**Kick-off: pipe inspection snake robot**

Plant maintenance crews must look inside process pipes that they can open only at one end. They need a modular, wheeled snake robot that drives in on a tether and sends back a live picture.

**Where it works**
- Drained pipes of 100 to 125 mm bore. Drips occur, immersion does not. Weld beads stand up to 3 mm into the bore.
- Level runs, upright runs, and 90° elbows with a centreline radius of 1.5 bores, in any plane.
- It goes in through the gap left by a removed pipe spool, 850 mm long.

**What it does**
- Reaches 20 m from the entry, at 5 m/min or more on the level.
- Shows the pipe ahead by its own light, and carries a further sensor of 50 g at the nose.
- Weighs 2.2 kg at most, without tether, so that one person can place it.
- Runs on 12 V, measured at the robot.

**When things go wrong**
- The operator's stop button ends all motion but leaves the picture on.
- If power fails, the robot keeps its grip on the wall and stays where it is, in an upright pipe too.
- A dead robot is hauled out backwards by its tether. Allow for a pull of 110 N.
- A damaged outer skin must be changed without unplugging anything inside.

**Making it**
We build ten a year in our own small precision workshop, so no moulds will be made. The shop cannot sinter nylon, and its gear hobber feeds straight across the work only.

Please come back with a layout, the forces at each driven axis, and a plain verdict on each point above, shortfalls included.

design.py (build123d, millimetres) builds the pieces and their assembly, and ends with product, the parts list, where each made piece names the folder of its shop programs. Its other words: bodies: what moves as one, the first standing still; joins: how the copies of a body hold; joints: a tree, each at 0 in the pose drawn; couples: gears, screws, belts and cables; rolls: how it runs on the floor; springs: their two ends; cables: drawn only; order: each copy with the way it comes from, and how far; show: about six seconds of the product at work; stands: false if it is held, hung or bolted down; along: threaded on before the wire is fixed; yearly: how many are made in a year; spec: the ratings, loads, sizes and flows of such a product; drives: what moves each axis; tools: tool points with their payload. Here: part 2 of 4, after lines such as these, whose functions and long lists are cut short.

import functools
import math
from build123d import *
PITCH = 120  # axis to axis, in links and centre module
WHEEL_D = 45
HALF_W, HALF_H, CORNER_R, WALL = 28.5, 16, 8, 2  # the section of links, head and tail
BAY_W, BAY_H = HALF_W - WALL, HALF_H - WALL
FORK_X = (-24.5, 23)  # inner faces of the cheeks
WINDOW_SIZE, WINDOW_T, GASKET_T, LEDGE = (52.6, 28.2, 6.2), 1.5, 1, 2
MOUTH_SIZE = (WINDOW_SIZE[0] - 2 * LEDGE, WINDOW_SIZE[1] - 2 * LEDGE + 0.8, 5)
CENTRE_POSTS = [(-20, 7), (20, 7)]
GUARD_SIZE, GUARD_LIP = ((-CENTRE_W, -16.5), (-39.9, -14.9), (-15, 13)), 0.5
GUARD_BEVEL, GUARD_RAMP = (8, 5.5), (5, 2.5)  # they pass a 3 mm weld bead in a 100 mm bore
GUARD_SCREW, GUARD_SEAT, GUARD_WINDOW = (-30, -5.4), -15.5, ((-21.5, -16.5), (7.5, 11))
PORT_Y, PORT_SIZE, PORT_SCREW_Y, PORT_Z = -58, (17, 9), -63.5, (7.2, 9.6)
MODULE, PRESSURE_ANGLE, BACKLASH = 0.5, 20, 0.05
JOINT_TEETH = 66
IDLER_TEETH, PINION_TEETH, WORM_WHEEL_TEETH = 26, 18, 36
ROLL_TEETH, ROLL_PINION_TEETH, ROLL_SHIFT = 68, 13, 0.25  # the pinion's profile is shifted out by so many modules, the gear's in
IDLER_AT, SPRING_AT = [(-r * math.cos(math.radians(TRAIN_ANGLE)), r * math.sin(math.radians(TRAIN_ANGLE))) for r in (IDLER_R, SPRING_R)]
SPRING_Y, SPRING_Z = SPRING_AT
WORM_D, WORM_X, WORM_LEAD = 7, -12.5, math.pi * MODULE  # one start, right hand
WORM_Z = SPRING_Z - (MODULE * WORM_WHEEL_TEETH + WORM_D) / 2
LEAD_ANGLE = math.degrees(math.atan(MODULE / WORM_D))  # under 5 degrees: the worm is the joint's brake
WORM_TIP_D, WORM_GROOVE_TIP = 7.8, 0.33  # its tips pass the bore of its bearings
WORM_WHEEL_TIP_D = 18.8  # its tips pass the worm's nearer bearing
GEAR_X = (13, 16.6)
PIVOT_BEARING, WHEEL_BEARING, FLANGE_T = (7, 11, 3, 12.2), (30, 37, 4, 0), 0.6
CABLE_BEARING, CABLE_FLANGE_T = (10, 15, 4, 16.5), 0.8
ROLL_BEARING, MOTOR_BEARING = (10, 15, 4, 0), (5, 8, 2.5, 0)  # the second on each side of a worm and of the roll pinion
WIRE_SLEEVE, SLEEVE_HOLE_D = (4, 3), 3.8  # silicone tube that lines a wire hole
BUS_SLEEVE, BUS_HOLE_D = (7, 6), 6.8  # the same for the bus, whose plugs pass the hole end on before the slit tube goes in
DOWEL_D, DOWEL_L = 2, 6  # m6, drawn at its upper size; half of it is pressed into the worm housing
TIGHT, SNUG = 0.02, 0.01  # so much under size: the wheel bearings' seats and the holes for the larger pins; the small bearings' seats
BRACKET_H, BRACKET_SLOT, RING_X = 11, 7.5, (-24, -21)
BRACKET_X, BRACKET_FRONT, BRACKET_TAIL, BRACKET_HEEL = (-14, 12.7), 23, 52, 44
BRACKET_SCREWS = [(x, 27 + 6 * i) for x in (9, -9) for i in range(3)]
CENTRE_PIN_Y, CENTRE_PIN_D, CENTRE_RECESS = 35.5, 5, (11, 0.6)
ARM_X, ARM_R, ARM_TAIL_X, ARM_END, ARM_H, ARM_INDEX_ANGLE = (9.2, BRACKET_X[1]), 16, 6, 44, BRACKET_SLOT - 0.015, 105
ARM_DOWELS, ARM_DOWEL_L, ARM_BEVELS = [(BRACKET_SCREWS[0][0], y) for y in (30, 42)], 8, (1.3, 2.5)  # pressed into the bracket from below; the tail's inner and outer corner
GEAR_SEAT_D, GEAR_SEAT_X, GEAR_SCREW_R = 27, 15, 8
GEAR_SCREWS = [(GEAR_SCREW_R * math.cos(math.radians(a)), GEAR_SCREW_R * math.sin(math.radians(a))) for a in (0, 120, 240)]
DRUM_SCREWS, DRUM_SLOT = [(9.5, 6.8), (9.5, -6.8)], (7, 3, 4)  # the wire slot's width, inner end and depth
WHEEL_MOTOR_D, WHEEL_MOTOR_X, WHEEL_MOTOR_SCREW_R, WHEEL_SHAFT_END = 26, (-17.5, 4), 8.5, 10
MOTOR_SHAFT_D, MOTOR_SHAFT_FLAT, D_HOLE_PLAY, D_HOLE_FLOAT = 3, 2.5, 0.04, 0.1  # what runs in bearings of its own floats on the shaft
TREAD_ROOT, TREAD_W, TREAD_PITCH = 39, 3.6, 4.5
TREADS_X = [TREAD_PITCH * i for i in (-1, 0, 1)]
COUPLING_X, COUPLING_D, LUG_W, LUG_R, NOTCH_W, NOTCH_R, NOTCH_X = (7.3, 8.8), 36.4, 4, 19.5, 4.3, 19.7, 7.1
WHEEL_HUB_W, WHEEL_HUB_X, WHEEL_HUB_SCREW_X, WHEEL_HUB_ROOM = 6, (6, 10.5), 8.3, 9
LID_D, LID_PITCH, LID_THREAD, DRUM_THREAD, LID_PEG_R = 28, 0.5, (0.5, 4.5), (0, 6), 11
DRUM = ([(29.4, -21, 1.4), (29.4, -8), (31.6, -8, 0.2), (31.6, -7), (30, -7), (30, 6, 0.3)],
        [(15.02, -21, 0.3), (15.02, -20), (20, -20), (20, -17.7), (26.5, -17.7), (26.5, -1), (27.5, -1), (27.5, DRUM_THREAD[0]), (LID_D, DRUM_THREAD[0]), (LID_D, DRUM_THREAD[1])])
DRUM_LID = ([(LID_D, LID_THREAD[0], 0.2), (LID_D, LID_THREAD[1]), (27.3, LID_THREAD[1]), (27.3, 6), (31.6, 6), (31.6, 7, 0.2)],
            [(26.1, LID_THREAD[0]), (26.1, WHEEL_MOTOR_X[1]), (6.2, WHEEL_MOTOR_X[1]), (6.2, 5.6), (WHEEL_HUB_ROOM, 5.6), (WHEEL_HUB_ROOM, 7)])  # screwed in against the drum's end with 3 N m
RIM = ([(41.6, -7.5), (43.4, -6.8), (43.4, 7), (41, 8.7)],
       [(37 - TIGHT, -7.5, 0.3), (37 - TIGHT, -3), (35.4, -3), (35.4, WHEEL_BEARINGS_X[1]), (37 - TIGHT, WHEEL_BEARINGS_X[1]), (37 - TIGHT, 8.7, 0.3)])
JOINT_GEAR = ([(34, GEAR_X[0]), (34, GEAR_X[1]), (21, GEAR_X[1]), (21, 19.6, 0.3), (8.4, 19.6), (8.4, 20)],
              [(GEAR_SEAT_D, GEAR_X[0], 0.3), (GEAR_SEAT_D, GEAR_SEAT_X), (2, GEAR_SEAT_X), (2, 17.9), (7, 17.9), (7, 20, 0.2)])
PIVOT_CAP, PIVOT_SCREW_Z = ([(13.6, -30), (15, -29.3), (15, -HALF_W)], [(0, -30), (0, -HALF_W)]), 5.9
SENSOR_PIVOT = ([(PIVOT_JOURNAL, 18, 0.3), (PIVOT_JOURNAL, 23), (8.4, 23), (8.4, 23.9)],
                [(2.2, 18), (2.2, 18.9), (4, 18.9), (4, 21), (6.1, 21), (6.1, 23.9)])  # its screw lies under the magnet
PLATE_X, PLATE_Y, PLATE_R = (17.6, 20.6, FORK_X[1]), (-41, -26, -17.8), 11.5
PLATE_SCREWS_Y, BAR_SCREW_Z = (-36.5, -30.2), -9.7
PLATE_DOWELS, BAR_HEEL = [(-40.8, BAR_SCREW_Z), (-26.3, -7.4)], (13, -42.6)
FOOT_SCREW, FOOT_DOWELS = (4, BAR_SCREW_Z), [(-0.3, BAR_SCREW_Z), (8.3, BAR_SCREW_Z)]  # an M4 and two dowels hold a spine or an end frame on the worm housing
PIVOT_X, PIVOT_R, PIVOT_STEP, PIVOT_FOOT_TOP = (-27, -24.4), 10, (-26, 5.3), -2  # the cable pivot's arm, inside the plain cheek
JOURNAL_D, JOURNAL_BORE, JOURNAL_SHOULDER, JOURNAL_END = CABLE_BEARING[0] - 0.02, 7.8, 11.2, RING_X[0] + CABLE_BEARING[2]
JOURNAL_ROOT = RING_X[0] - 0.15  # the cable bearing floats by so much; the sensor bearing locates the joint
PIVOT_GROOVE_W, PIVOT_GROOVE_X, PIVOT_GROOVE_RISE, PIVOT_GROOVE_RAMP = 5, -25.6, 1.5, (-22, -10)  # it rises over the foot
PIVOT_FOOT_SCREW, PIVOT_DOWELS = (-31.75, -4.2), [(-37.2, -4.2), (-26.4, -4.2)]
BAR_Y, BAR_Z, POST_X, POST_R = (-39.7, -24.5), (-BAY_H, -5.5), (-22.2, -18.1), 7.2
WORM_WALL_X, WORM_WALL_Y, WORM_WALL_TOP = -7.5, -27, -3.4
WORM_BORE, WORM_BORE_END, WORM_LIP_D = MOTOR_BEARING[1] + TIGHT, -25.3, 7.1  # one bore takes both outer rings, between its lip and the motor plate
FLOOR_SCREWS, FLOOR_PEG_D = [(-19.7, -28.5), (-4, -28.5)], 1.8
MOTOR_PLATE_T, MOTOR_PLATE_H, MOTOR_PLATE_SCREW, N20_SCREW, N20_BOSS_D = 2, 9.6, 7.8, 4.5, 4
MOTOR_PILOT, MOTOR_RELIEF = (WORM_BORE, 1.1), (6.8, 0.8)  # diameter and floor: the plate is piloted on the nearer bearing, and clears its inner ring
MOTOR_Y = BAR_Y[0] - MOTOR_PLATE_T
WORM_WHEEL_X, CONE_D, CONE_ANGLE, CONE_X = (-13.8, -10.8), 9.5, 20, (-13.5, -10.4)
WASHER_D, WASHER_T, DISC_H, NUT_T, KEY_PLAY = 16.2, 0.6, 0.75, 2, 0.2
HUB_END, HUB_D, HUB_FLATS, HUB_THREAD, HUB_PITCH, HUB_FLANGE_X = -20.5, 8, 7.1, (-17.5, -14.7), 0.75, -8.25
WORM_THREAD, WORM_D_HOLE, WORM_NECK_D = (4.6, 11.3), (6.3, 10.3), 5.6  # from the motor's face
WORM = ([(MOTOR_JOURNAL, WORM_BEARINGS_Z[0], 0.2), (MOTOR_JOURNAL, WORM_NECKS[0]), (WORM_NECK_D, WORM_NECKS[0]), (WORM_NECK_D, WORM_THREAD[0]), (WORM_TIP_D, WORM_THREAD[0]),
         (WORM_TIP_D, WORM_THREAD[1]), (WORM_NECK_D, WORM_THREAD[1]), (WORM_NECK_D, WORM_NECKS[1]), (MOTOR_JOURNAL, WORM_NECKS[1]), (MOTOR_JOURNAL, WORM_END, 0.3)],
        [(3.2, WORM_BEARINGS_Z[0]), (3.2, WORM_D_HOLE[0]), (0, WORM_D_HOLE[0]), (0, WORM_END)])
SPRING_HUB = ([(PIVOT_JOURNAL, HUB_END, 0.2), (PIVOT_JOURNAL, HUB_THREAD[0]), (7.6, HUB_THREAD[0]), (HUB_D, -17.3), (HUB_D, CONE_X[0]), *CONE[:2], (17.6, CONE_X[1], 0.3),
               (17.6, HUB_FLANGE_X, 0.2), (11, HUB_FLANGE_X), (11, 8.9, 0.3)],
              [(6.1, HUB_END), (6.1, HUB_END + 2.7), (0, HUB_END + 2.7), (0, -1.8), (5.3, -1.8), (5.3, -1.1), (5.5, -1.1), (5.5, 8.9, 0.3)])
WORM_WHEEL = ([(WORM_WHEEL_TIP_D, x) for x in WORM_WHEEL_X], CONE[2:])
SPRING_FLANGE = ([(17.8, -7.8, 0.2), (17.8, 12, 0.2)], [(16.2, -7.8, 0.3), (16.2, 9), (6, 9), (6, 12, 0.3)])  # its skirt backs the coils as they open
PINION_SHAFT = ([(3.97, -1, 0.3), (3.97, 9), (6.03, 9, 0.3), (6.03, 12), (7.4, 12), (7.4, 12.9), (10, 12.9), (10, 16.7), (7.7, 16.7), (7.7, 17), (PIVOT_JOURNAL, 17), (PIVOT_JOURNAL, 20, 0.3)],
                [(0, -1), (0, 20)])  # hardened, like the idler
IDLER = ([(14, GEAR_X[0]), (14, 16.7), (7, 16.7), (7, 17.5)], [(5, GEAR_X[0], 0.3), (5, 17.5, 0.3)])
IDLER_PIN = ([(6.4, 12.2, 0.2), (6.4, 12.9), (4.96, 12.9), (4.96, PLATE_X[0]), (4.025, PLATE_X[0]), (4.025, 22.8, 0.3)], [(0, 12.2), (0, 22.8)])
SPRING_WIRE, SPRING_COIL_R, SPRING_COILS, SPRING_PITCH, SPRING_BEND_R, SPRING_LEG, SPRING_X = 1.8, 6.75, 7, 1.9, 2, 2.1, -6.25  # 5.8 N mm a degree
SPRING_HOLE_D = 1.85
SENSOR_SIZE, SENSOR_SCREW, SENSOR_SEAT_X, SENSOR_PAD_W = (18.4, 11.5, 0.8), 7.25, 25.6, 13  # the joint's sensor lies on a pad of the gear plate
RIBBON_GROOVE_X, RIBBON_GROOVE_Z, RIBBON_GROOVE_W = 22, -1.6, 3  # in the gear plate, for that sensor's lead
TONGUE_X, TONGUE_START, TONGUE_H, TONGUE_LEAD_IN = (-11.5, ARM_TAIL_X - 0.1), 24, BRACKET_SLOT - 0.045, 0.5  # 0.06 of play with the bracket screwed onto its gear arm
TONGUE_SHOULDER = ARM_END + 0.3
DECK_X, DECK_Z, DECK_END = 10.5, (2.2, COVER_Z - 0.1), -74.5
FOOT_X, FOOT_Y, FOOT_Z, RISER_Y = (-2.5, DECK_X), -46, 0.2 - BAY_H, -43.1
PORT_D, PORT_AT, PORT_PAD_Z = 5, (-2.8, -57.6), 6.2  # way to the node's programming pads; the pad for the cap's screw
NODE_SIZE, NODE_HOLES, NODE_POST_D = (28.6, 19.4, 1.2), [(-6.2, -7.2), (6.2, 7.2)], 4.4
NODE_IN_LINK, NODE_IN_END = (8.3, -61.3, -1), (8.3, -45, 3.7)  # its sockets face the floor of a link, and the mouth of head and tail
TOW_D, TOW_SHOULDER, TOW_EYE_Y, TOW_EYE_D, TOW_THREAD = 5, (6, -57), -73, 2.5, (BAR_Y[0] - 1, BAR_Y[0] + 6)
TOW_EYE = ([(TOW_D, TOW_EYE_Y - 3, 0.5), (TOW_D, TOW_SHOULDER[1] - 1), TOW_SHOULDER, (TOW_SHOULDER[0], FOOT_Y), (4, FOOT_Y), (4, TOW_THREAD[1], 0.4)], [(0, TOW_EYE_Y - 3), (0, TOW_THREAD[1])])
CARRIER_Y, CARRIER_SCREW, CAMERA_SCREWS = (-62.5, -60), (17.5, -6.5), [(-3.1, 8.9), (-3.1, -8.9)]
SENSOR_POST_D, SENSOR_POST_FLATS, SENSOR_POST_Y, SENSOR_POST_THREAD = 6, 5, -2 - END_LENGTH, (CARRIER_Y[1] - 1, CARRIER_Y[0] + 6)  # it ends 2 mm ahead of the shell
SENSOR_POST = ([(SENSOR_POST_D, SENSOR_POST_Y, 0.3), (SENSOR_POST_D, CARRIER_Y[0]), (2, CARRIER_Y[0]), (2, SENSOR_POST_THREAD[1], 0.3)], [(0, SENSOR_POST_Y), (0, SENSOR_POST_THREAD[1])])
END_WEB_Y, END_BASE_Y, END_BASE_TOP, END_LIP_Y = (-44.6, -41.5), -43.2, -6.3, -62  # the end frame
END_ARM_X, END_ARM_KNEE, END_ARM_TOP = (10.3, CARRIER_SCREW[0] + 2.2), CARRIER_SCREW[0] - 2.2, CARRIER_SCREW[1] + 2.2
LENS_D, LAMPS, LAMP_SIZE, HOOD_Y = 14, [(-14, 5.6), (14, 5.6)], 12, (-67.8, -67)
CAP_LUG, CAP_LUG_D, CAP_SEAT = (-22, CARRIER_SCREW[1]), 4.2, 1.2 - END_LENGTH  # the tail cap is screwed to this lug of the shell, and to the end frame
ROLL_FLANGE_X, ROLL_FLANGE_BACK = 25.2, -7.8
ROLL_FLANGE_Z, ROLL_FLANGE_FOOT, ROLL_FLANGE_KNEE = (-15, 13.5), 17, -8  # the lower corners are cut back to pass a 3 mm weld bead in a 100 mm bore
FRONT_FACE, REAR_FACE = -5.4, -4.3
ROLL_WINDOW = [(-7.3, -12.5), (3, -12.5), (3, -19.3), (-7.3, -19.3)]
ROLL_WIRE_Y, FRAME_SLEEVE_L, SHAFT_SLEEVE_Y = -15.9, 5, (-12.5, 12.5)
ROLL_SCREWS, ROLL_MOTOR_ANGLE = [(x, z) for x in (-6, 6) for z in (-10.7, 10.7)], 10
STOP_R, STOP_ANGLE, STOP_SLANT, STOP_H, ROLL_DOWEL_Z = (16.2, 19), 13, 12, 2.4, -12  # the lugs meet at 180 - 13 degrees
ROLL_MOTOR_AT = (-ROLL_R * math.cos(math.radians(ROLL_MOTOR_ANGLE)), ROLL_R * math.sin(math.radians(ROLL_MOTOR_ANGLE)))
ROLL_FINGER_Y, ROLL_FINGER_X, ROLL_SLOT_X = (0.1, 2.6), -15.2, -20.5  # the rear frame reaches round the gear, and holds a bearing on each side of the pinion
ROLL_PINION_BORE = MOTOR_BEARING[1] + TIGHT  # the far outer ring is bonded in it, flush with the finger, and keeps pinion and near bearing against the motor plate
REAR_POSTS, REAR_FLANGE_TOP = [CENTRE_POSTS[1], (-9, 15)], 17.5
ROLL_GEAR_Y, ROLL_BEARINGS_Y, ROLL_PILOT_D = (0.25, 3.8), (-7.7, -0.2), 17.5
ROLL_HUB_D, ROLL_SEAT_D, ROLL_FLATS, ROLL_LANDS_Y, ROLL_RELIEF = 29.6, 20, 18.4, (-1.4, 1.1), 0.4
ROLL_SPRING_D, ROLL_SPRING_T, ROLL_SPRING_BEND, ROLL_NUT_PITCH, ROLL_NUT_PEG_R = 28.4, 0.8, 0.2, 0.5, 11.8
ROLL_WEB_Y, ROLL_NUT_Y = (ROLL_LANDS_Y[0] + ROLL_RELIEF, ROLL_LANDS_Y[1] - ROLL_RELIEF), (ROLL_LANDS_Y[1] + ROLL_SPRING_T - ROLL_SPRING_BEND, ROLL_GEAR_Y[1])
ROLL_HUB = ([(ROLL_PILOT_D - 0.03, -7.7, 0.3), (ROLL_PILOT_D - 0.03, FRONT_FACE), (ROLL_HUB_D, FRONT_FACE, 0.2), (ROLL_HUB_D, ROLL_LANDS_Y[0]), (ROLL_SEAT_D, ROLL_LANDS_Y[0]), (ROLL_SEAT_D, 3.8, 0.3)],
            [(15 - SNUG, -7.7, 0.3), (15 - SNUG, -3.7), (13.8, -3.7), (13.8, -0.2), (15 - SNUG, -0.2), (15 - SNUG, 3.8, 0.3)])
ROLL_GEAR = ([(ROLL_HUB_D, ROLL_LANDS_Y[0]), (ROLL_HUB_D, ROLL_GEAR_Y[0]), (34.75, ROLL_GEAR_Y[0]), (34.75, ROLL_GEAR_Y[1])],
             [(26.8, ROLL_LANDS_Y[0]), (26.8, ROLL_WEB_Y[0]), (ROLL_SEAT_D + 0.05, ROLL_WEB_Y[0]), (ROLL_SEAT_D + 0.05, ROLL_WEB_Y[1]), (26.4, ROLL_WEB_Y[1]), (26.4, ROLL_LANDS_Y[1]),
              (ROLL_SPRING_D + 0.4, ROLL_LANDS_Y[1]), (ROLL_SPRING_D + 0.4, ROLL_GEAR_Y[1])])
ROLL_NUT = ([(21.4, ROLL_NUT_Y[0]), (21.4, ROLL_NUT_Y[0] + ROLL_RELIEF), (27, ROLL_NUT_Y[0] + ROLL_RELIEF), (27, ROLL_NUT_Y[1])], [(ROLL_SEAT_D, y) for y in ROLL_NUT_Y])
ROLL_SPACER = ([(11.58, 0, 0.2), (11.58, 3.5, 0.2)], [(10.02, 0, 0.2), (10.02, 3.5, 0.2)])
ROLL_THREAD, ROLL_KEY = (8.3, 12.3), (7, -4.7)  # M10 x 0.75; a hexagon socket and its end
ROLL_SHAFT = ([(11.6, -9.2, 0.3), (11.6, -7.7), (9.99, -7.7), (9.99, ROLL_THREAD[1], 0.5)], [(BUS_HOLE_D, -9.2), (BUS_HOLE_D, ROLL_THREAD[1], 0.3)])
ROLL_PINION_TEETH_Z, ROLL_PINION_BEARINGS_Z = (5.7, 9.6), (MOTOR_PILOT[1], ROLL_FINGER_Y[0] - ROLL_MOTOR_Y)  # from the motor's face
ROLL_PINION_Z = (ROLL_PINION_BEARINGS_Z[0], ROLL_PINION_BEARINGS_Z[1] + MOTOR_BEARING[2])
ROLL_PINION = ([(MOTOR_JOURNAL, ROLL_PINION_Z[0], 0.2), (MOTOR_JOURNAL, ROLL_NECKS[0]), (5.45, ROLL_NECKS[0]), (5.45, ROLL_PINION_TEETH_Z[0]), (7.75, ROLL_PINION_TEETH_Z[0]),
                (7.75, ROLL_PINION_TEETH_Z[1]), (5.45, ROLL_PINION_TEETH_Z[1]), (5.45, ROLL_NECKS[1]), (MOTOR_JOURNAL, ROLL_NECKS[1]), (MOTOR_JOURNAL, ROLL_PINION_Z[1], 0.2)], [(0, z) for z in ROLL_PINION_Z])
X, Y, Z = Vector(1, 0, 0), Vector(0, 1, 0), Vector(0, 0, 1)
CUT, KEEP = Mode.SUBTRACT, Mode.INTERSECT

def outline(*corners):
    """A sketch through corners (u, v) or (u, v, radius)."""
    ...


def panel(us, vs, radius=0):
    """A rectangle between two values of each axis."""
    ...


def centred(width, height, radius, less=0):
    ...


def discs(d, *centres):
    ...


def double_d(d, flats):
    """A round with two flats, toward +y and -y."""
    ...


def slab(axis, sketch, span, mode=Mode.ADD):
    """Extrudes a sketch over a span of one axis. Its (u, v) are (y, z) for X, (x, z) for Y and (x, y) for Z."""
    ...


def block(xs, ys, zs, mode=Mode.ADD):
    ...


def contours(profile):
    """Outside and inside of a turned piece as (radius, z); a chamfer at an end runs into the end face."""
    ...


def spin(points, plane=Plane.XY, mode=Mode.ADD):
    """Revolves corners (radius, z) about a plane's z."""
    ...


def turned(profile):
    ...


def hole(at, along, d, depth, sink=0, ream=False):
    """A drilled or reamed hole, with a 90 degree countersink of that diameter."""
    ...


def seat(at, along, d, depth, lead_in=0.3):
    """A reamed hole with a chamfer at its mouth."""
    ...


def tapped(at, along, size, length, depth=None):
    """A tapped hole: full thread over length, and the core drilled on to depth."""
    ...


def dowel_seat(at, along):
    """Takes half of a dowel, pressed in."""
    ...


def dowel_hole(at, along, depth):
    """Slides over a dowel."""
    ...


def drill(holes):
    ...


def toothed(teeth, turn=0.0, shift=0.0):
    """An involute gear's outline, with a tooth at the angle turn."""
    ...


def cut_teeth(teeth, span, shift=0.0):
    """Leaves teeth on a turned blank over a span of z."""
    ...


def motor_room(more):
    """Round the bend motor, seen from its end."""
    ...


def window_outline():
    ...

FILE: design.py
def make_motor_guard():
    (x0, x1), (y0, y1), (z0, z1) = GUARD_SIZE
    (y, z), (wide, high), (long, deep) = GUARD_SCREW, GUARD_BEVEL, GUARD_RAMP
    with BuildPart() as guard:
        slab("Z", outline((x0, y1), (x0, y0, 4), (x1, y0), (x1, y1)), (z0, z1))
        slab("Z", outline((x0 - GUARD_LIP, y1), (x0 - GUARD_LIP, y0, 4), (x1, y0), (x1, y1)), (z1 - 1.2, z1))  # lip along the top
        slab("Y", outline((x0, z0), (x0 + wide, z0), (x0, z0 + high)), (y0, y1), CUT)
        for end, inward in ((y0, 1), (y1, -1)):
            slab("X", outline((end, z0), (end + inward * long, z0), (end, z0 + deep)), (x0, x1), CUT)
        with BuildPart(mode=CUT):
            slab("Z", outline((x0 + 1.7, y1), (x0 + 1.7, y0 + 1.1, 2.6), (x1 - 5, y0 + 1.1), (x1 - 5, y0), (x1, y0), (x1, y1)), (z0 + deep + 1, z1 - 1.6))
            slab("Y", outline((x0, z0), (x0 + wide + 3, z0), (x0, z0 + high + 2)), (y0, y1), CUT)
        block((x0 + 1, TONGUE_X[0]), (y - 4, y + 4), (0.2 - BRACKET_SLOT, z + 2.7))  # foot between the bracket's plates
        block((x0 + 1, BRACKET_X[0] - 0.3), (y - 4, y + 4), (z - 3, z + 2.7))  # boss round the screw's head
        slab("X", panel(*GUARD_WINDOW, 0.5), (x0, x0 + 2), CUT)  # window over the gearbox
        slab("X", discs(4.2, GUARD_SCREW), (x0, GUARD_SEAT), CUT)
        slab("X", discs(2.2, GUARD_SCREW), (x0, TONGUE_X[0]), CUT)
    return guard.part


def make_window():
    with BuildPart() as window:
        slab("Z", window_outline(), (0, WINDOW_T))
        slab("Z", discs(SENSOR_POST_D + 0.4, CARRIER_SCREW), (0, WINDOW_T), CUT)  # for the sensor post, and sealed round it with silicone
    return window.part


def make_gasket():
    with BuildPart() as gasket:
        slab("Z", window_outline(), (0, GASKET_T))
        slab("Z", centred(*MOUTH_SIZE), (0, GASKET_T), CUT)
    return gasket.part


# ================================================================ wheel unit
BRACKET_HOLES = [hole((x, y, BRACKET_H), -Z, 2.2, BRACKET_H - BRACKET_SLOT + 1, 4) for x, y in BRACKET_SCREWS]
BRACKET_TAPS = [tapped((x, y, -BRACKET_H), Z, 2, BRACKET_H - BRACKET_SLOT + 1) for x, y in BRACKET_SCREWS]
BRACKET_DOWELS = [seat((x, y, -BRACKET_H), Z, DOWEL_D, BRACKET_H - BRACKET_SLOT + 1, 0.2) for x, y in ARM_DOWELS]
BRACKET_PIN = [hole((0, CENTRE_PIN_Y, BRACKET_H - CENTRE_RECESS[1]), -Z, CENTRE_PIN_D - TIGHT, 2 * BRACKET_H + 1, 7, ream=True)]
RING_HOLES = [hole((RING_X[0], y, z), X, 2.2, 3.2, 4.6) for y, z in DRUM_SCREWS]
RING_RECESS = (CABLE_BEARING[3] + 0.2, CABLE_FLANGE_T)  # for the bearing's flange; its other end is the drum's pilot
RING_SEAT = [seat((RING_X[0] + CABLE_FLANGE_T, 0, 0), X, CABLE_BEARING[1] - SNUG, 3.2, 0.2)]


def make_bracket():
    (left, right), (outer, inner) = BRACKET_X, RING_X
    with BuildPart() as bracket:
        slab("Z", outline((outer, -BRACKET_H), (inner, -BRACKET_H), (inner, 15.6, 2.75), (-9.2, 15.6), (-9.2, BRACKET_FRONT, 2.75), (right, BRACKET_FRONT), (right, 41.5),
                          (2.5, BRACKET_TAIL), (-2.5, BRACKET_TAIL), (-5.5, 46, 6), (left, 39.5), (left, 20.5, 7), (outer, 19)), (-BRACKET_H, BRACKET_H))
        with BuildSketch(Plane.YZ.offset(outer)):
            Circle(BRACKET_H)
            add(panel((0, BRACKET_TAIL), (-BRACKET_H, BRACKET_H)))
        extrude(amount=right - outer, mode=KEEP)
        block((inner, right), (0, BRACKET_TAIL), (-BRACKET_SLOT, BRACKET_SLOT), CUT)
        block((inner, right), (BRACKET_HEEL, BRACKET_TAIL), (-BRACKET_H, 0), CUT)
        slab("X", discs(RING_RECESS[0]), (outer, outer + RING_RECESS[1]), CUT)
        slab("Z", discs(CENTRE_RECESS[0], (0, CENTRE_PIN_Y)), (BRACKET_H - CENTRE_RECESS[1], BRACKET_H), CUT)
        drill(BRACKET_HOLES + BRACKET_TAPS + BRACKET_DOWELS + BRACKET_PIN + RING_SEAT + RING_HOLES)
    return bracket.part


ARM_HOLES = [hole((ARM_X[0], y, z), X, 2.2, 6.5, 4.6) for y, z in GEAR_SCREWS] + [hole((ARM_X[0], 0, 0), X, WHEEL_HUB_ROOM, 6.5)]
ARM_TAIL_HOLES = [hole((x, y, -ARM_H), Z, 2.2, 2 * ARM_H + 0.5) for x, y in BRACKET_SCREWS[:3]]
ARM_INDEX_HOLES = [hole(Vector(sum(ARM_X) / 2, ARM_R, 0).rotate(Axis.X, ARM_INDEX_ANGLE), (-Y).rotate(Axis.X, ARM_INDEX_ANGLE), 2, 3, 2.6)]  # in the rim, for the zeroing jig's pin
ARM_DOWEL_HOLES = [dowel_hole((x, y, -ARM_H), Z, 2 * ARM_H + 0.8) for x, y in ARM_DOWELS]  # through: a dowel is driven on into the arm to free it


def make_gear_arm():
    high, knee = ARM_H, BRACKET_FRONT - 1.6
    angle = math.atan2(high, knee) + math.acos(ARM_R / math.hypot(high, knee))
    touch = (ARM_R * math.cos(angle), ARM_R * math.sin(angle))
    with BuildPart() as arm:
        with BuildSketch(Plane.YZ.offset(ARM_TAIL_X)):
            Circle(ARM_R)
            add(outline(touch, (touch[0], -touch[1]), (knee, -high, 4.2), (ARM_END, -high), (ARM_END, high), (knee, high, 4.2)))
        extrude(amount=ARM_X[1] - ARM_TAIL_X)
        block((ARM_TAIL_X, ARM_X[0]), (-ARM_R, TONGUE_START), (-ARM_R, ARM_R), CUT)  # room for the wheel
        slab("X", discs(GEAR_SEAT_D - 0.04), (ARM_X[1], GEAR_SEAT_X))  # pilot of the joint gear
        chamfer(arm.faces().sort_by(Axis.X)[-1].edges(), 0.3)
        for x, bevel in zip((ARM_TAIL_X, ARM_X[1]), ARM_BEVELS):
            chamfer(arm.edges().filter_by(Axis.Z).sort_by_distance((x, ARM_END, 0))[0], bevel)
        drill(ARM_HOLES + ARM_TAIL_HOLES + ARM_INDEX_HOLES + ARM_DOWEL_HOLES)
    return arm.part


JOINT_GEAR_HOLES = [tapped((u, v, GEAR_SEAT_X), Z, 2, 5.5) for u, v in GEAR_SCREWS]


def make_joint_gear():
    with BuildPart() as gear:
        turned(JOINT_GEAR)
        cut_teeth(JOINT_TEETH, GEAR_X)
        drill(JOINT_GEAR_HOLES)
    return gear.part


DRUM_HOLES = [tapped((u, v, RING_X[1]), Z, 2, 4.2) for u, v in DRUM_SCREWS]


def make_drum():
    width, start, depth = DRUM_SLOT
    with BuildPart() as drum:
        turned(DRUM)
        slab("Z", panel((start, 20), (-width / 2, width / 2), 2.1), (RING_X[1], RING_X[1] + depth), CUT)  # way for the bus
        drill(DRUM_HOLES)
    return drum.part


LID_HOLES = [hole((side * WHEEL_MOTOR_SCREW_R, 0, DRUM_LID[0][-1][1]), -Z, 2.2, 3.5, 4.6) for side in (-1, 1)]
LID_PEG_HOLES = [hole((0, side * LID_PEG_R, DRUM_LID[0][-1][1]), -Z, 2, 3.5) for side in (-1, 1)]  # for a face spanner


def make_drum_lid():
    with BuildPart() as lid:
        turned(DRUM_LID)
        drill(LID_HOLES + LID_PEG_HOLES)
    return lid.part


def make_rim():
    with BuildPart() as rim:
        turned(RIM)
        for x in TREADS_X:
            spin([(r, x + side * TREAD_W / 2) for r, side in ((TREAD_ROOT / 2, -1), (WHEEL_D, -1), (WHEEL_D, 1), (TREAD_ROOT / 2, 1))], mode=CUT)
        slab("Z", centred(2 * NOTCH_R, NOTCH_W, 0.8), (NOTCH_X, ARM_X[0]), CUT)  # for the coupling's lugs
    return rim.part


def d_hole(play):
    """Takes a gearmotor's shaft, with its flat toward +y."""
    r = (MOTOR_SHAFT_D + play) / 2
    return discs(2 * r) & panel((-2, 2), (-2, MOTOR_SHAFT_FLAT + play - r))


WHEEL_HUB_HOLES = [tapped((0, WHEEL_HUB_W / 2, WHEEL_HUB_SCREW_X), -Y, 1.6, 2.8, 3.4)]


def make_wheel_hub():
    """A steel square, set-screwed on the motor's flat, which drives the coupling."""
    with BuildPart() as hub:
        slab("Z", centred(WHEEL_HUB_W, WHEEL_HUB_W, 0.3), WHEEL_HUB_X)
        slab("Z", d_hole(D_HOLE_PLAY), WHEEL_HUB_X, CUT)
        drill(WHEEL_HUB_HOLES)
    return hub.part


def make_coupling():
    """Slides on the hub one way and in the rim's notches the other, so that it passes torque alone."""
    with BuildPart() as coupling:
        with BuildSketch():
            Circle(COUPLING_D / 2)
            RectangleRounded(2 * LUG_R, LUG_W, 0.7)
            RectangleRounded(WHEEL_HUB_W + 0.2, WHEEL_HUB_W + 0.8, 0.2, mode=CUT)
        extrude(amount=COUPLING_X[1] - COUPLING_X[0])
    return coupling.part


PIVOT_INNER_HOLES = [dowel_hole((POST_X[0], y, z), -X, 5.4) for y, z in PIVOT_DOWELS] + [hole((JOURNAL_END, 0, 0), -X, JOURNAL_BORE, 7.5, JOURNAL_BORE + 0.8)]
PIVOT_OUTER_HOLES = [hole((PIVOT_X[0], *PIVOT_FOOT_SCREW), X, 2.7, 5.2, 5.7)] + [tapped((PIVOT_X[0], 0, side * PIVOT_SCREW_Z), X, 1.6, 3.7, 4.2) for side in (-1, 1)]


def make_cable_pivot():
    """An arm on the worm housing, with a hollow journal that the plugs pass and an open groove that the leads are laid in."""
    (outer, inner), (step, top), r = PIVOT_X, PIVOT_STEP, PIVOT_R
    with BuildPart() as pivot:
        with BuildSketch(Plane.YZ.offset(outer)):
            Circle(r)
            add(outline((0, -r), (0, r), (step + 1.5, r), (step + 1.5, top, 3.1), (BAR_Y[0], top, 1), (BAR_Y[0], -r, 1)))
        extrude(amount=inner - outer)
        slab("X", panel((BAR_Y[0], BAR_Y[1]), (-r, PIVOT_FOOT_TOP), 1), (inner, POST_X[0]))
        spin([(0, inner), (JOURNAL_SHOULDER / 2, inner), (JOURNAL_SHOULDER / 2, JOURNAL_ROOT), (JOURNAL_D / 2, JOURNAL_ROOT),
              (JOURNAL_D / 2, JOURNAL_END - 0.3), (JOURNAL_D / 2 - 0.3, JOURNAL_END), (0, JOURNAL_END)], Plane.YZ)
        middle = [(BAR_Y[0], PIVOT_GROOVE_RISE), (PIVOT_GROOVE_RAMP[0], PIVOT_GROOVE_RISE), (PIVOT_GROOVE_RAMP[1], 0), (0, 0)]
        slab("X", outline(*[(y, z + side * PIVOT_GROOVE_W / 2) for side in (-1, 1) for y, z in middle[::side]]), (outer, PIVOT_GROOVE_X), CUT)
        drill(PIVOT_INNER_HOLES + PIVOT_OUTER_HOLES)
    return pivot.part


PIVOT_CAP_HOLES = [hole((0, side * PIVOT_SCREW_Z, PIVOT_CAP[0][0][1]), Z, 1.7, 1.5, 3.1) for side in (-1, 1)]


def make_pivot_cap():
    """Its screws hold the plain cheek on the cable pivot."""
    with BuildPart() as cap:
        turned(PIVOT_CAP)
        drill(PIVOT_CAP_HOLES)
    return cap.part


def make_sensor_pivot():
    with BuildPart() as pivot:
        turned(SENSOR_PIVOT)
    return pivot.part


# ================================================================ bend drive
SENSOR_HOLES_Y = (SPRING_Y - SENSOR_SCREW, SPRING_Y + SENSOR_SCREW)
HOUSING_REAR_HOLES = ([tapped((FOOT_SCREW[0], BAR_Y[0], FOOT_SCREW[1]), Y, 4, 7.2)]
                      + [tapped((WORM_X + side * MOTOR_PLATE_SCREW, BAR_Y[0], WORM_Z), Y, 1.6, 5.2) for side in (-1, 1)])
HOUSING_HUB_SEAT = [seat((POST_X[1], *SPRING_AT), -X, PIVOT_BEARING[1] - SNUG, 5)]
HOUSING_POST_HOLES = ([tapped((POST_X[0], y, SPRING_Z), X, 1.6, 4.9, 5.6) for y in SENSOR_HOLES_Y] + [tapped((POST_X[0], *PIVOT_FOOT_SCREW), X, 2.5, 5, 5.6)]
                      + [dowel_seat((POST_X[0], y, z), X) for y, z in PIVOT_DOWELS])
HOUSING_FOOT_DOWELS = [dowel_seat((x, BAR_Y[0], z), Y) for x, z in FOOT_DOWELS]
HOUSING_PLATE_HOLES = [tapped((PLATE_X[0], y, BAR_SCREW_Z), -X, 2.5, 5.8, 7) for y in PLATE_SCREWS_Y] + [dowel_seat((PLATE_X[0], y, z), -X) for y, z in PLATE_DOWELS]
HOUSING_JIG_HOLES = [tapped((x, y, BAR_Z[0]), Z, 2.5, 4.8) for x, y in FLOOR_SCREWS]


def make_worm_housing():
    """Carries worm, motor and spring shaft."""
    rear, top, shoulder = SENSOR_HOLES_Y[0] - 2, SPRING_Z + POST_R, WORM_WALL_TOP + 1
    with BuildPart() as housing:
        slab("Z", outline((POST_X[0], BAR_Y[1]), (POST_X[0], BAR_Y[0]), (BAR_HEEL[0], BAR_Y[0], 2.1), BAR_HEEL, (PLATE_X[0], BAR_HEEL[1]), (PLATE_X[0], BAR_Y[1])), BAR_Z)
        slab("Z", outline((POST_X[0], BAR_Y[1]), (POST_X[0], BAR_Y[0]), (POST_X[1], BAR_Y[0]), (POST_X[1], WORM_WALL_Y, 3.1), (WORM_WALL_X, WORM_WALL_Y), (WORM_WALL_X, BAR_Y[1])),
             (BAR_Z[1], WORM_WALL_TOP))
        slab("X", outline((BAR_Y[0], BAR_Z[1]), (BAR_Y[1], BAR_Z[1]), (BAR_Y[1], top, 5), (rear, top, 5), (rear, shoulder), (BAR_Y[0], shoulder, 2.1)), POST_X)
        spin([(0, BAR_Y[0]), (WORM_BORE / 2 + 0.3, BAR_Y[0]), (WORM_BORE / 2, BAR_Y[0] + 0.3), (WORM_BORE / 2, WORM_BORE_END), (WORM_LIP_D / 2, WORM_BORE_END), (WORM_LIP_D / 2, BAR_Y[1]), (0, BAR_Y[1])],
             Plane((WORM_X, 0, WORM_Z), x_dir=Z, z_dir=Y), CUT)
        slab("Y", outline((POST_X[0], BAR_Z[0]), (POST_X[0] + 0.5, BAR_Z[0]), (POST_X[0], BAR_Z[0] + 0.5)), BAR_Y, CUT)  # clears the shell's corner
        drill(HOUSING_REAR_HOLES + HOUSING_HUB_SEAT + HOUSING_POST_HOLES + HOUSING_PLATE_HOLES + HOUSING_FOOT_DOWELS + HOUSING_JIG_HOLES)
    return housing.part


PLATE_SEATS = [seat((PLATE_X[1], 0, 0), X, PIVOT_BEARING[1] - SNUG, 6), seat((PLATE_X[0], *SPRING_AT), X, PIVOT_BEARING[1] - SNUG, 4), seat((PLATE_X[0], *IDLER_AT), X, 4, 6.4, 0.2)]
PLATE_SEATS += [dowel_hole((PLATE_X[0], y, z), X, 6.4) for y, z in PLATE_DOWELS]
PLATE_TAPS = [tapped((SENSOR_SEAT_X, 0, side * SENSOR_SCREW), -X, 1.6, 5.8) for side in (-1, 1)]
PLATE_HOLES = [hole((PLATE_X[1], y, BAR_SCREW_Z), -X, 2.7, 3.5, 5.7) for y in PLATE_SCREWS_Y]


def make_gear_plate():
    rear, root, front = PLATE_Y
    with BuildPart() as plate:
        slab("X", outline((BAR_HEEL[1] - 0.4, -BAY_H + 0.1, 1), (front, -BAY_H + 0.1, 2), (front, HALF_H, 2), (rear, HALF_H, 1)), PLATE_X[:2])
        slab("X", outline((root, -PLATE_R, 1), (PLATE_R, -PLATE_R, PLATE_R - 0.1), (PLATE_R, PLATE_R, PLATE_R - 0.1), (root, PLATE_R, 1)), PLATE_X[1:])
        slab("X", centred(SENSOR_PAD_W, SENSOR_SIZE[0], SENSOR_PAD_W / 2 - 0.1), (PLATE_X[2], SENSOR_SEAT_X))
        low, high, r = RIBBON_GROOVE_Z - RIBBON_GROOVE_W / 2, RIBBON_GROOVE_Z + RIBBON_GROOVE_W / 2, RIBBON_GROOVE_W / 2 - 0.1
        slab("X", outline((root, low), (-SENSOR_PAD_W / 2, low, r), (-SENSOR_PAD_W / 2, high, r), (root, high)), (RIBBON_GROOVE_X, PLATE_X[2]), CUT)
        drill(PLATE_SEATS + PLATE_TAPS + PLATE_HOLES)
    return plate.part


MOTOR_SCREW_HOLES = [hole((side * N20_SCREW, 0, MOTOR_PILOT[1]), -Z, 1.7, 1.5, 3) for side in (-1, 1)]  # their heads lie under the bearing
MOTOR_PLATE_HOLES = [hole((0, 0, MOTOR_PLATE_T), -Z, N20_BOSS_D + TIGHT, 3, ream=True)] + [hole((side * MOTOR_PLATE_SCREW, 0, MOTOR_PLATE_T), -Z, 1.8, 2.5) for side in (-1, 1)]


def make_motor_plate():
    """Centres a bend motor or the roll motor, by its boss, on the nearer bearing."""
    half = [(MOTOR_PLATE_SCREW + 2, -2.2, 1), (MOTOR_PLATE_SCREW + 2, 2.2, 1), (2.5, MOTOR_PLATE_H / 2, 3), (-2.5, MOTOR_PLATE_H / 2, 3)]
    with BuildPart() as plate:
        slab("Z", outline(*half, *[(-u, -v, r) for u, v, r in half]), (0, MOTOR_PLATE_T))
        for d, floor in (MOTOR_PILOT, MOTOR_RELIEF):
            slab("Z", discs(d), (floor, MOTOR_PLATE_T), CUT)
        slab("Z", discs(MOTOR_SCREW_HOLES[0]["sink"], (-N20_SCREW, 0), (N20_SCREW, 0)), (MOTOR_PILOT[1], MOTOR_PLATE_T), CUT)
        drill(MOTOR_SCREW_HOLES + MOTOR_PLATE_HOLES)
    return plate.part


WORM_HOLES = [hole((0, (MOTOR_SHAFT_FLAT - MOTOR_SHAFT_D) / 2, WORM_D_HOLE[0]), Z, MOTOR_SHAFT_FLAT, WORM_D_HOLE[1] + 0.7 - WORM_D_HOLE[0])]  # the broach's pilot and its room for chips
WORM_GROOVE_Z = SPRING_Y - MOTOR_Y + WORM_LEAD / 4  # where a groove crosses +x, so that a thread stands under the wheel


def make_worm():
    """Runs in two ball bearings, which take its side load and its thrust, and floats on the motor's flat."""
    root, tip = WORM_D / 2 - 1.25 * MODULE, WORM_D / 2 + MODULE + 0.2
    narrow, wide = WORM_GROOVE_TIP / 2, WORM_GROOVE_TIP / 2 + (tip - root) * math.tan(math.radians(PRESSURE_ANGLE))
    groove = Solid.sweep(outline((root, -narrow), (tip, -wide), (tip, wide), (root, narrow)).face().moved(Plane.XZ.location),
                         Edge.make_helix(WORM_LEAD, WORM_LEAD, WORM_D / 2), is_frenet=True)
    with BuildPart() as worm:
        turned(WORM)
        for turn in range(-3, 3):
            add(groove.moved(Pos(0, 0, WORM_GROOVE_Z + turn * WORM_LEAD)), mode=CUT)
        slab("Z", d_hole(D_HOLE_FLOAT), WORM_D_HOLE, CUT)
        drill(WORM_HOLES)
    return worm.part


def make_worm_wheel():
    """Hobbed straight through for want of a plunging hob, and run in on its worm until the flanks have bedded"""
    twist = math.degrees(math.tan(math.radians(LEAD_ANGLE)) / (MODULE * WORM_WHEEL_TEETH / 2))  # for each mm of width
    with BuildPart() as wheel:
        loft([toothed(WORM_WHEEL_TEETH, twist * (x - WORM_X)).moved(Pos(0, 0, x)) for x in WORM_WHEEL_X], ruled=True)
        slab("Z", discs(WORM_WHEEL_TIP_D), WORM_WHEEL_X, KEEP)
        spin([(0, WORM_WHEEL_X[0]), *contours(WORM_WHEEL)[1], (0, WORM_WHEEL_X[1])], mode=CUT)
    return wheel.part


HUB_HOLES = [hole((SPRING_COIL_R, -SPRING_BEND_R, HUB_FLANGE_X), -Z, SPRING_HOLE_D, 2.4)]

FLANGE_HOLES = [hole((SPRING_COIL_R, SPRING_BEND_R, SPRING_FLANGE[0][-1][1]), -Z, SPRING_HOLE_D, 3.1)]


def make_spring_hub():
    with BuildPart() as hub:
        turned(SPRING_HUB)
        slab("Z", discs(HUB_D + 1) - double_d(HUB_D + 0.5, HUB_FLATS), (HUB_THREAD[0], CONE_X[0]), CUT)
        drill(HUB_HOLES)
    return hub.part


def keyed_washer(d, thickness, bore, flats):
    with BuildPart() as washer:
        slab("Z", discs(d) - double_d(bore + KEY_PLAY, flats + KEY_PLAY), (0, thickness))
    return washer.part


def make_clutch_washer():
    """The clutch's second face. It turns with the hub, so that nothing slips on the disc spring or the nut."""
    return keyed_washer(WASHER_D, WASHER_T, HUB_D, HUB_FLATS)


def make_spring_flange():
    with BuildPart() as flange:
        turned(SPRING_FLANGE)
        drill(FLANGE_HOLES)
    return flange.part


def make_torsion_spring():
    """Lies between worm wheel and pinion; a leg along the axis hooks into each of spring hub and spring flange."""
    r, bend, high = SPRING_COIL_R, SPRING_BEND_R, SPRING_COILS * SPRING_PITCH
    leg = [(-bend, -bend - SPRING_LEG * k / 4) for k in (4, 3, 2, 1)] + [(-bend * math.cos(a), bend * math.sin(a) - bend) for a in (0, math.pi / 6, math.pi / 3)]
    coil = [(r * math.cos(a := k * math.pi / 12), r * math.sin(a), SPRING_X + high * k / (24 * SPRING_COILS)) for k in range(24 * SPRING_COILS + 1)]
    with BuildPart() as spring:
        with BuildLine() as wire:
            Spline(*[(r, v, SPRING_X + z) for v, z in leg], *coil, *[(r, -v, SPRING_X + high - z) for v, z in leg[::-1]], tangents=(Z, Z))
        with BuildSketch(Plane(wire.line @ 0, z_dir=Z)):
            Circle(SPRING_WIRE / 2)
        sweep()
    return spring.part


def make_pinion_shaft():
    with BuildPart() as shaft:
        turned(PINION_SHAFT)
        cut_teeth(PINION_TEETH, (PINION_SHAFT[0][6][1], PINION_SHAFT[0][7][1]))
    return shaft.part


def make_idler():
    with BuildPart() as idler:
        turned(IDLER)
        cut_teeth(IDLER_TEETH, (IDLER[0][0][1], IDLER[0][1][1]))
    return idler.part


def make_idler_pin():
    with BuildPart() as pin:
        turned(IDLER_PIN)
    return pin.part


# ================================================================ spine and roll joint
def tongue(axis_y, end_y):
    """The end that a bracket's plates clamp, for a wheel at axis_y; the gear arm lies beside it."""
    (left, right), start, shoulder = TONGUE_X, axis_y + TONGUE_START, axis_y + TONGUE_SHOULDER
    slab("Z", outline((left, start, 1), (right, start, 1), (right, shoulder, 2.1), (DECK_X, shoulder), (DECK_X, end_y), (left, end_y)), (-TONGUE_H, TONGUE_H))
    for side in (-1, 1):
        slab("X", outline((start, side * TONGUE_H), (start + TONGUE_LEAD_IN, side * TONGUE_H), (start, side * (TONGUE_H - TONGUE_LEAD_IN))), TONGUE_X, CUT)


def tongue_holes(axis_y):
    return ([hole((x, axis_y + y, BRACKET_SLOT), -Z, 2.2, 2 * BRACKET_SLOT + 1) for x, y in BRACKET_SCREWS[3:]]
            + [seat((0, axis_y + CENTRE_PIN_Y, BRACKET_SLOT), -Z, CENTRE_PIN_D + 0.03, 2 * BRACKET_SLOT + 1)])


SPINE_TOP_HOLES = tongue_holes(-PITCH) + [tapped((0, PORT_SCREW_Y, PORT_PAD_Z), -Z, 4, 5.4), hole((*PORT_AT, DECK_Z[1]), -Z, PORT_D, 3.5)]
FOOT_HOLES = [hole((FOOT_SCREW[0], BAR_Y[0], FOOT_SCREW[1]), -Y, 4.3, 6.5)] + [dowel_hole((x, BAR_Y[0], z), -Y, 4) for x, z in FOOT_DOWELS]
SPINE_POSTS = [(NODE_IN_LINK[0] + u, NODE_IN_LINK[1] - v) for u, v in NODE_HOLES]
SPINE_POST_HOLES = [tapped((x, y, NODE_IN_LINK[2]), Z, 2, 4.4, 5) for x, y in SPINE_POSTS]


def make_spine():
    """Carries a link's loads from its worm housing to its bracket; its deck shows in the cover's pocket, and the node hangs under it on two posts."""
    (x, y), r = SPINE_POSTS[1], NODE_POST_D / 2
    ear = [(DECK_X, TONGUE_SHOULDER - PITCH), (x + r + 0.3, y - r, 2), (x + r + 0.3, y + r, 2), (DECK_X, y + 8, 6.2)]
    with BuildPart() as spine:
        tongue(-PITCH, DECK_END)
        slab("Z", outline((TONGUE_X[0], DECK_END), (DECK_X - 1, DECK_END), *ear, (DECK_X, RISER_Y), (TONGUE_X[0], RISER_Y, 3)), DECK_Z)
        slab("X", outline((BAR_Y[0], FOOT_Z), (BAR_Y[0], BAR_Z[1]), (RISER_Y, BAR_Z[1]), (RISER_Y, DECK_Z[0]), (FOOT_Y, DECK_Z[0]), (FOOT_Y, FOOT_Z)), FOOT_X)
        slab("Z", discs(7, (0, PORT_SCREW_Y)), (DECK_Z[1], PORT_PAD_Z))
        slab("Z", discs(NODE_POST_D, *SPINE_POSTS), (NODE_IN_LINK[2], DECK_Z[0]))
        drill(SPINE_TOP_HOLES + FOOT_HOLES + SPINE_POST_HOLES)
    return spine.part


END_POSTS = [(NODE_IN_END[0] + u, NODE_IN_END[2] + v) for u, v in NODE_HOLES]
END_POST_HOLES = [tapped((x, END_WEB_Y[1], z), -Y, 2, 4.4) for x, z in END_POSTS]
END_ARM_HOLES = [tapped((CARRIER_SCREW[0], CARRIER_Y[1], CARRIER_SCREW[1]), Y, 2, 4.6)]


def make_end_frame():
    """In head and tail it stands where a link has its spine. Its web carries the node, and its arm the camera carrier, whose heat it leads to the worm housing, or the tail cap.."""
    (low_x, low_z), (high_x, high_z), r, pad = *END_POSTS, NODE_POST_D / 2, NODE_POST_D / 2 - 0.2
    (left, right), knee, top, over_heel = END_ARM_X, END_ARM_KNEE, END_ARM_TOP, BAR_Z[1] + 0.3
    with BuildPart() as frame:
        slab("Y", outline((FOOT_X[0], FOOT_Z), (right, FOOT_Z), (right, top), (high_x + r, top, 2.1), (high_x + r, high_z + r, 2.1), (high_x - r, high_z + r, 2.1), (high_x - r, low_z + r, 2.1),
                          (low_x - r, low_z + r, 1), (FOOT_X[0], END_BASE_TOP)), END_WEB_Y)
        slab("Y", outline((FOOT_X[1], FOOT_Z), (right, FOOT_Z), (right, 0), (high_x + r, 0), (high_x + r, over_heel), (FOOT_X[1], over_heel, 2.1)), (END_BASE_Y, END_WEB_Y[1]), CUT)
        slab("Y", panel(FOOT_X, (FOOT_Z, END_BASE_TOP)), (END_WEB_Y[1], BAR_Y[0]))
        slab("Y", outline((FOOT_X[0], FOOT_Z), (right, FOOT_Z), (right, top), (knee, top), (knee + END_BASE_TOP - top, END_BASE_TOP, 2.1), (FOOT_X[0], END_BASE_TOP)), (FOOT_Y, END_WEB_Y[0]))
        slab("Y", outline((left, FOOT_Z), (right, FOOT_Z), (right, top), (knee, top), (left, top + left - knee)), (CARRIER_Y[1], FOOT_Y))
        slab("Y", panel(END_ARM_X, (FOOT_Z, 0.15 - MOUTH_SIZE[1] / 2)), (END_LIP_Y, CARRIER_Y[1]))  # the carrier's lower edge stands on this lip
        slab("Y", discs(2 * pad, *END_POSTS) + panel((low_x - pad, low_x + pad), (END_BASE_TOP, low_z)), (NODE_IN_END[1], END_WEB_Y[0]))
        drill(FOOT_HOLES + END_POST_HOLES + END_ARM_HOLES)
    return frame.part


ROLL_WIRE_HOLE = [hole((TONGUE_X[0], ROLL_WIRE_Y, 0), X, BUS_HOLE_D, 5)]
FRONT_FRAME_HOLES = ([hole((0, FRONT_FACE, 0), -Y, 12.2, 7.2), dowel_hole((0, FRONT_FACE, ROLL_DOWEL_Z), -Y, 3.2)] + [tapped((x, FRONT_FACE, z), -Y, 2, 3) for x, z in CENTRE_POSTS])
FRONT_FRAME_BACK_HOLES = [hole((x, ROLL_FLANGE_BACK, z), Y, 2.2, 3, 4.6) for x, z in ROLL_SCREWS]
SPACER_SEAT = (ROLL_SPACER[0][0][0] + 0.02, REAR_FACE + ROLL_BEARINGS_Y[1] + ROLL_BEARING[2] + ROLL_SPACER[0][1][1])
REAR_FRAME_HOLES = [tapped((0, REAR_FACE, 0), -Y, 10, 9.9, 11.2) | {"d": 9.2}, seat((ROLL_MOTOR_AT[0], ROLL_FINGER_Y[1], ROLL_MOTOR_AT[1]), -Y, ROLL_PINION_BORE, 11.5, 0.2)]
REAR_FRAME_JIG_HOLES = ([tapped((TONGUE_X[0], *GUARD_SCREW), X, 2, 4.8)] + [tapped((x, REAR_FACE, z), -Y, 2, 4.4) for x, z in REAR_POSTS]
                        + [tapped((ROLL_MOTOR_AT[0], ROLL_FLANGE_BACK, ROLL_MOTOR_AT[1] + side * MOTOR_PLATE_SCREW), Y, 1.6, 5.4, 6) for side in (-1, 1)])


def roll_frame(flange, top):
    """Half of the centre module: a tongue for a bracket, a window for the wires, and toward the other half a flange with these corners in plan."""
    back, end, (low, _), x = ROLL_FLANGE_BACK, ROLL_FLANGE_BACK - 4, ROLL_FLANGE_Z, ROLL_FLANGE_X
    slab("Z", outline(*flange), (low, top))
    tongue(-PITCH / 2, back)
    left, right = TONGUE_X[0], DECK_X  # the cutter's radius at the tongue's root
    slab("Z", outline((left - 2.4, back + 1), (left - 2.4, back), (left, back, 2.1), (left, end), (right, end), (right, back, 2.1), (right + 2.4, back), (right + 2.4, back + 1)), (-TONGUE_H, TONGUE_H))
    for side in (-1, 1):
        slab("Y", outline((side * ROLL_FLANGE_FOOT, low), (side * x, low), (side * x, ROLL_FLANGE_KNEE)), (back, -back), CUT)
        slab("Y", outline((side * x, ROLL_FLANGE_Z[1] - 1), (side * x, REAR_FLANGE_TOP), (side * (x - 6), REAR_FLANGE_TOP)), (back, -back), CUT)  # under the hood's slope
    slab("Z", outline(*[(*corner, 2.1) for corner in ROLL_WINDOW]), (-BRACKET_SLOT, BRACKET_SLOT), CUT)
    drill(tongue_holes(-PITCH / 2) + ROLL_WIRE_HOLE)


def stop_lug(face, angle):
    """Stands on a frame's face, so many degrees above its -x."""
    corners = [(r, math.radians(angle + side * STOP_ANGLE / 2)) for side in (-1, 1) for r in STOP_R[::side]]
    slab("Y", outline(*[(-r * math.cos(a), r * math.sin(a)) for r, a in corners]), (face, face + STOP_H))


def make_front_frame():
    x, back = ROLL_FLANGE_X, ROLL_FLANGE_BACK
    with BuildPart() as frame:
        roll_frame([(-x, back), (-x, FRONT_FACE), (x, FRONT_FACE), (x, back)], ROLL_FLANGE_Z[1])
        slab("Y", discs(ROLL_PILOT_D), (back, FRONT_FACE), CUT)
        stop_lug(FRONT_FACE, STOP_SLANT)
        drill(FRONT_FRAME_HOLES + FRONT_FRAME_BACK_HOLES)
    return frame.part


def make_rear_frame():
    x, back, (inner, outer) = ROLL_FLANGE_X, ROLL_FLANGE_BACK, ROLL_FINGER_Y
    with BuildPart() as frame:
        roll_frame([(-x, back), (-x, outer), (ROLL_FINGER_X, outer), (ROLL_FINGER_X, inner), (ROLL_SLOT_X, inner, 2.1), (ROLL_SLOT_X, REAR_FACE, 2.1), (x, REAR_FACE), (x, back)], REAR_FLANGE_TOP)
        slab("Y", discs(SPACER_SEAT[0]), (REAR_FACE - SPACER_SEAT[1], REAR_FACE), CUT)
        stop_lug(outer, -STOP_SLANT)
        drill(REAR_FRAME_HOLES + REAR_FRAME_JIG_HOLES)
    return frame.part


ROLL_HUB_HOLES = [tapped((x, z, FRONT_FACE), Z, 2, 4.8, 5.6) for x, z in ROLL_SCREWS] + [seat((0, ROLL_DOWEL_Z, FRONT_FACE), Z, DOWEL_D, 5, 0.2)]
ROLL_NUT_HOLES = [hole((side * ROLL_NUT_PEG_R, 0, ROLL_NUT_Y[1]), -Z, 1.5, 2.2) for side in (-1, 1)]  # for a face spanner


def make_roll_hub():
    with BuildPart() as hub:
        turned(ROLL_HUB)
        slab("Z", discs(ROLL_SEAT_D + 1) - double_d(ROLL_SEAT_D + 0.5, ROLL_FLATS), (ROLL_WEB_Y[1], ROLL_GEAR_Y[1]), CUT)
        drill(ROLL_HUB_HOLES)
    return hub.part


def make_roll_gear():
    with BuildPart() as gear:
        turned(ROLL_GEAR)
        cut_teeth(ROLL_TEETH, ROLL_GEAR_Y, -ROLL_SHIFT)
    return gear.part


def make_roll_spring():
    """Flat when free, and drawn so: the nut's lip stands as far in it as it bends it."""
    return keyed_washer(ROLL_SPRING_D, ROLL_SPRING_T, ROLL_SEAT_D, ROLL_FLATS)


def make_roll_nut():
    with BuildPart() as nut:
        turned(ROLL_NUT)
        drill(ROLL_NUT_HOLES)
    return nut.part


def make_roll_spacer():
    with BuildPart() as spacer:
        turned(ROLL_SPACER)
    return spacer.part


def make_roll_shaft():
    flats, end = ROLL_KEY
    with BuildPart() as shaft:
        turned(ROLL_SHAFT)
        with BuildSketch(Plane.XY.offset(end)):
            RegularPolygon(flats / 2, 6, major_radius=False)
        extrude(amount=ROLL_SHAFT[0][0][1] - end, mode=CUT)
    return shaft.part


def make_roll_pinion():
    """Runs in a ball bearing on each side of its teeth, and floats on the motor's flat."""
    with BuildPart() as pinion:
        turned(ROLL_PINION)
        cut_teeth(ROLL_PINION_TEETH, ROLL_PINION_TEETH_Z, ROLL_SHIFT)
        slab("Z", d_hole(D_HOLE_FLOAT), ROLL_PINION_Z, CUT)
    return pinion.part


TOW_EYE_HOLES = [hole((0, TOW_D / 2, TOW_EYE_Y), -Y, TOW_EYE_D, TOW_D + 0.3)]


def make_tow_eye():
    """Takes the tether's strength member. It is the M4 bolt of the tail's end frame, without a relief groove, and leads the pull past the skin into the worm housing."""
    with BuildPart() as eye:
        turned(TOW_EYE)
        drill(TOW_EYE_HOLES)
    return eye.part


# ================================================================ camera carrier and boards
CARRIER_HOLES = [hole((x, CARRIER_Y[1], z), -Y, 2.2, 2.5) for x, z in (CARRIER_SCREW, *CAMERA_SCREWS)] + [hole((x, CARRIER_Y[1], z), -Y, SLEEVE_HOLE_D, 2.5) for x, z in LAMPS]


def make_carrier():
    """Carries camera and lamps, and hoods the end of the tilt motor. It lies on the end frame's arm with thermal paste, and the shell slides over it."""
    lug_x, lug_z = CAP_LUG[0] + CAP_LUG_D / 2 + 0.2, CAP_LUG[1] + CAP_LUG_D / 2 + 0.3
    with BuildPart() as carrier:
        slab("Y", motor_room(1.2), (HOOD_Y[0], CARRIER_Y[0]))
        slab("Y", centred(*MOUTH_SIZE, less=0.2), CARRIER_Y)
        slab("Y", centred(*MOUTH_SIZE, less=0.2), (HOOD_Y[0], CARRIER_Y[1]), KEEP)
        block((FORK_X[1] - 0.3, HALF_W), CARRIER_Y, (-HALF_H, HALF_H), CUT)  # passes the geared cheek
        slab("Y", outline((-HALF_W, -HALF_H), (lug_x, -HALF_H), (lug_x, lug_z, 2), (-HALF_W, lug_z)), CARRIER_Y, CUT)  # passes the shell's lug
        slab("Y", motor_room(0.3), (HOOD_Y[1], CARRIER_Y[1]), CUT)
        slab("Y", discs(LENS_D + 0.2), CARRIER_Y, CUT)
        drill(CARRIER_HOLES)
    return carrier.part


SENSOR_POST_HOLES = [tapped((0, 0, SENSOR_POST_Y), Z, 2.5, 5)]


def make_sensor_post():
    """Takes the further sensor, ahead of the window. It is also the camera carrier's screw, and leads the sensor's weight into the end frame."""
    with BuildPart() as post:
        turned(SENSOR_POST)
        slab("Z", discs(SENSOR_POST_D + 1) - double_d(SENSOR_POST_D + 0.5, SENSOR_POST_FLATS), (SENSOR_POST_Y, SENSOR_POST_Y + 1.8), CUT)  # for a spanner
        drill(SENSOR_POST_HOLES)
    return post.part


def board(shape, thickness, holes, d):
    with BuildPart() as pcb:
        slab("Z", shape, (0, thickness))
        slab("Z", discs(d, *holes), (0, thickness), CUT)
    return pcb.part


def make_node_board():
    w, h, u, v = NODE_SIZE[0] / 2, NODE_SIZE[1] / 2, END_ARM_KNEE - NODE_IN_END[0] - 0.2, END_ARM_TOP - NODE_IN_END[2] + 0.3  # notch for the end frame's arm
    return board(outline((-w, -h, 1), (u - v - h, -h, 1), (u, v, 1), (w, v, 1), (w, h, 1), (-w, h, 1)), NODE_SIZE[2], NODE_HOLES, 2.2)


def make_sensor_board():
    return board(centred(*SENSOR_SIZE[:2], 5.7), SENSOR_SIZE[2], [(-SENSOR_SCREW, 0), (SENSOR_SCREW, 0)], 1.8)
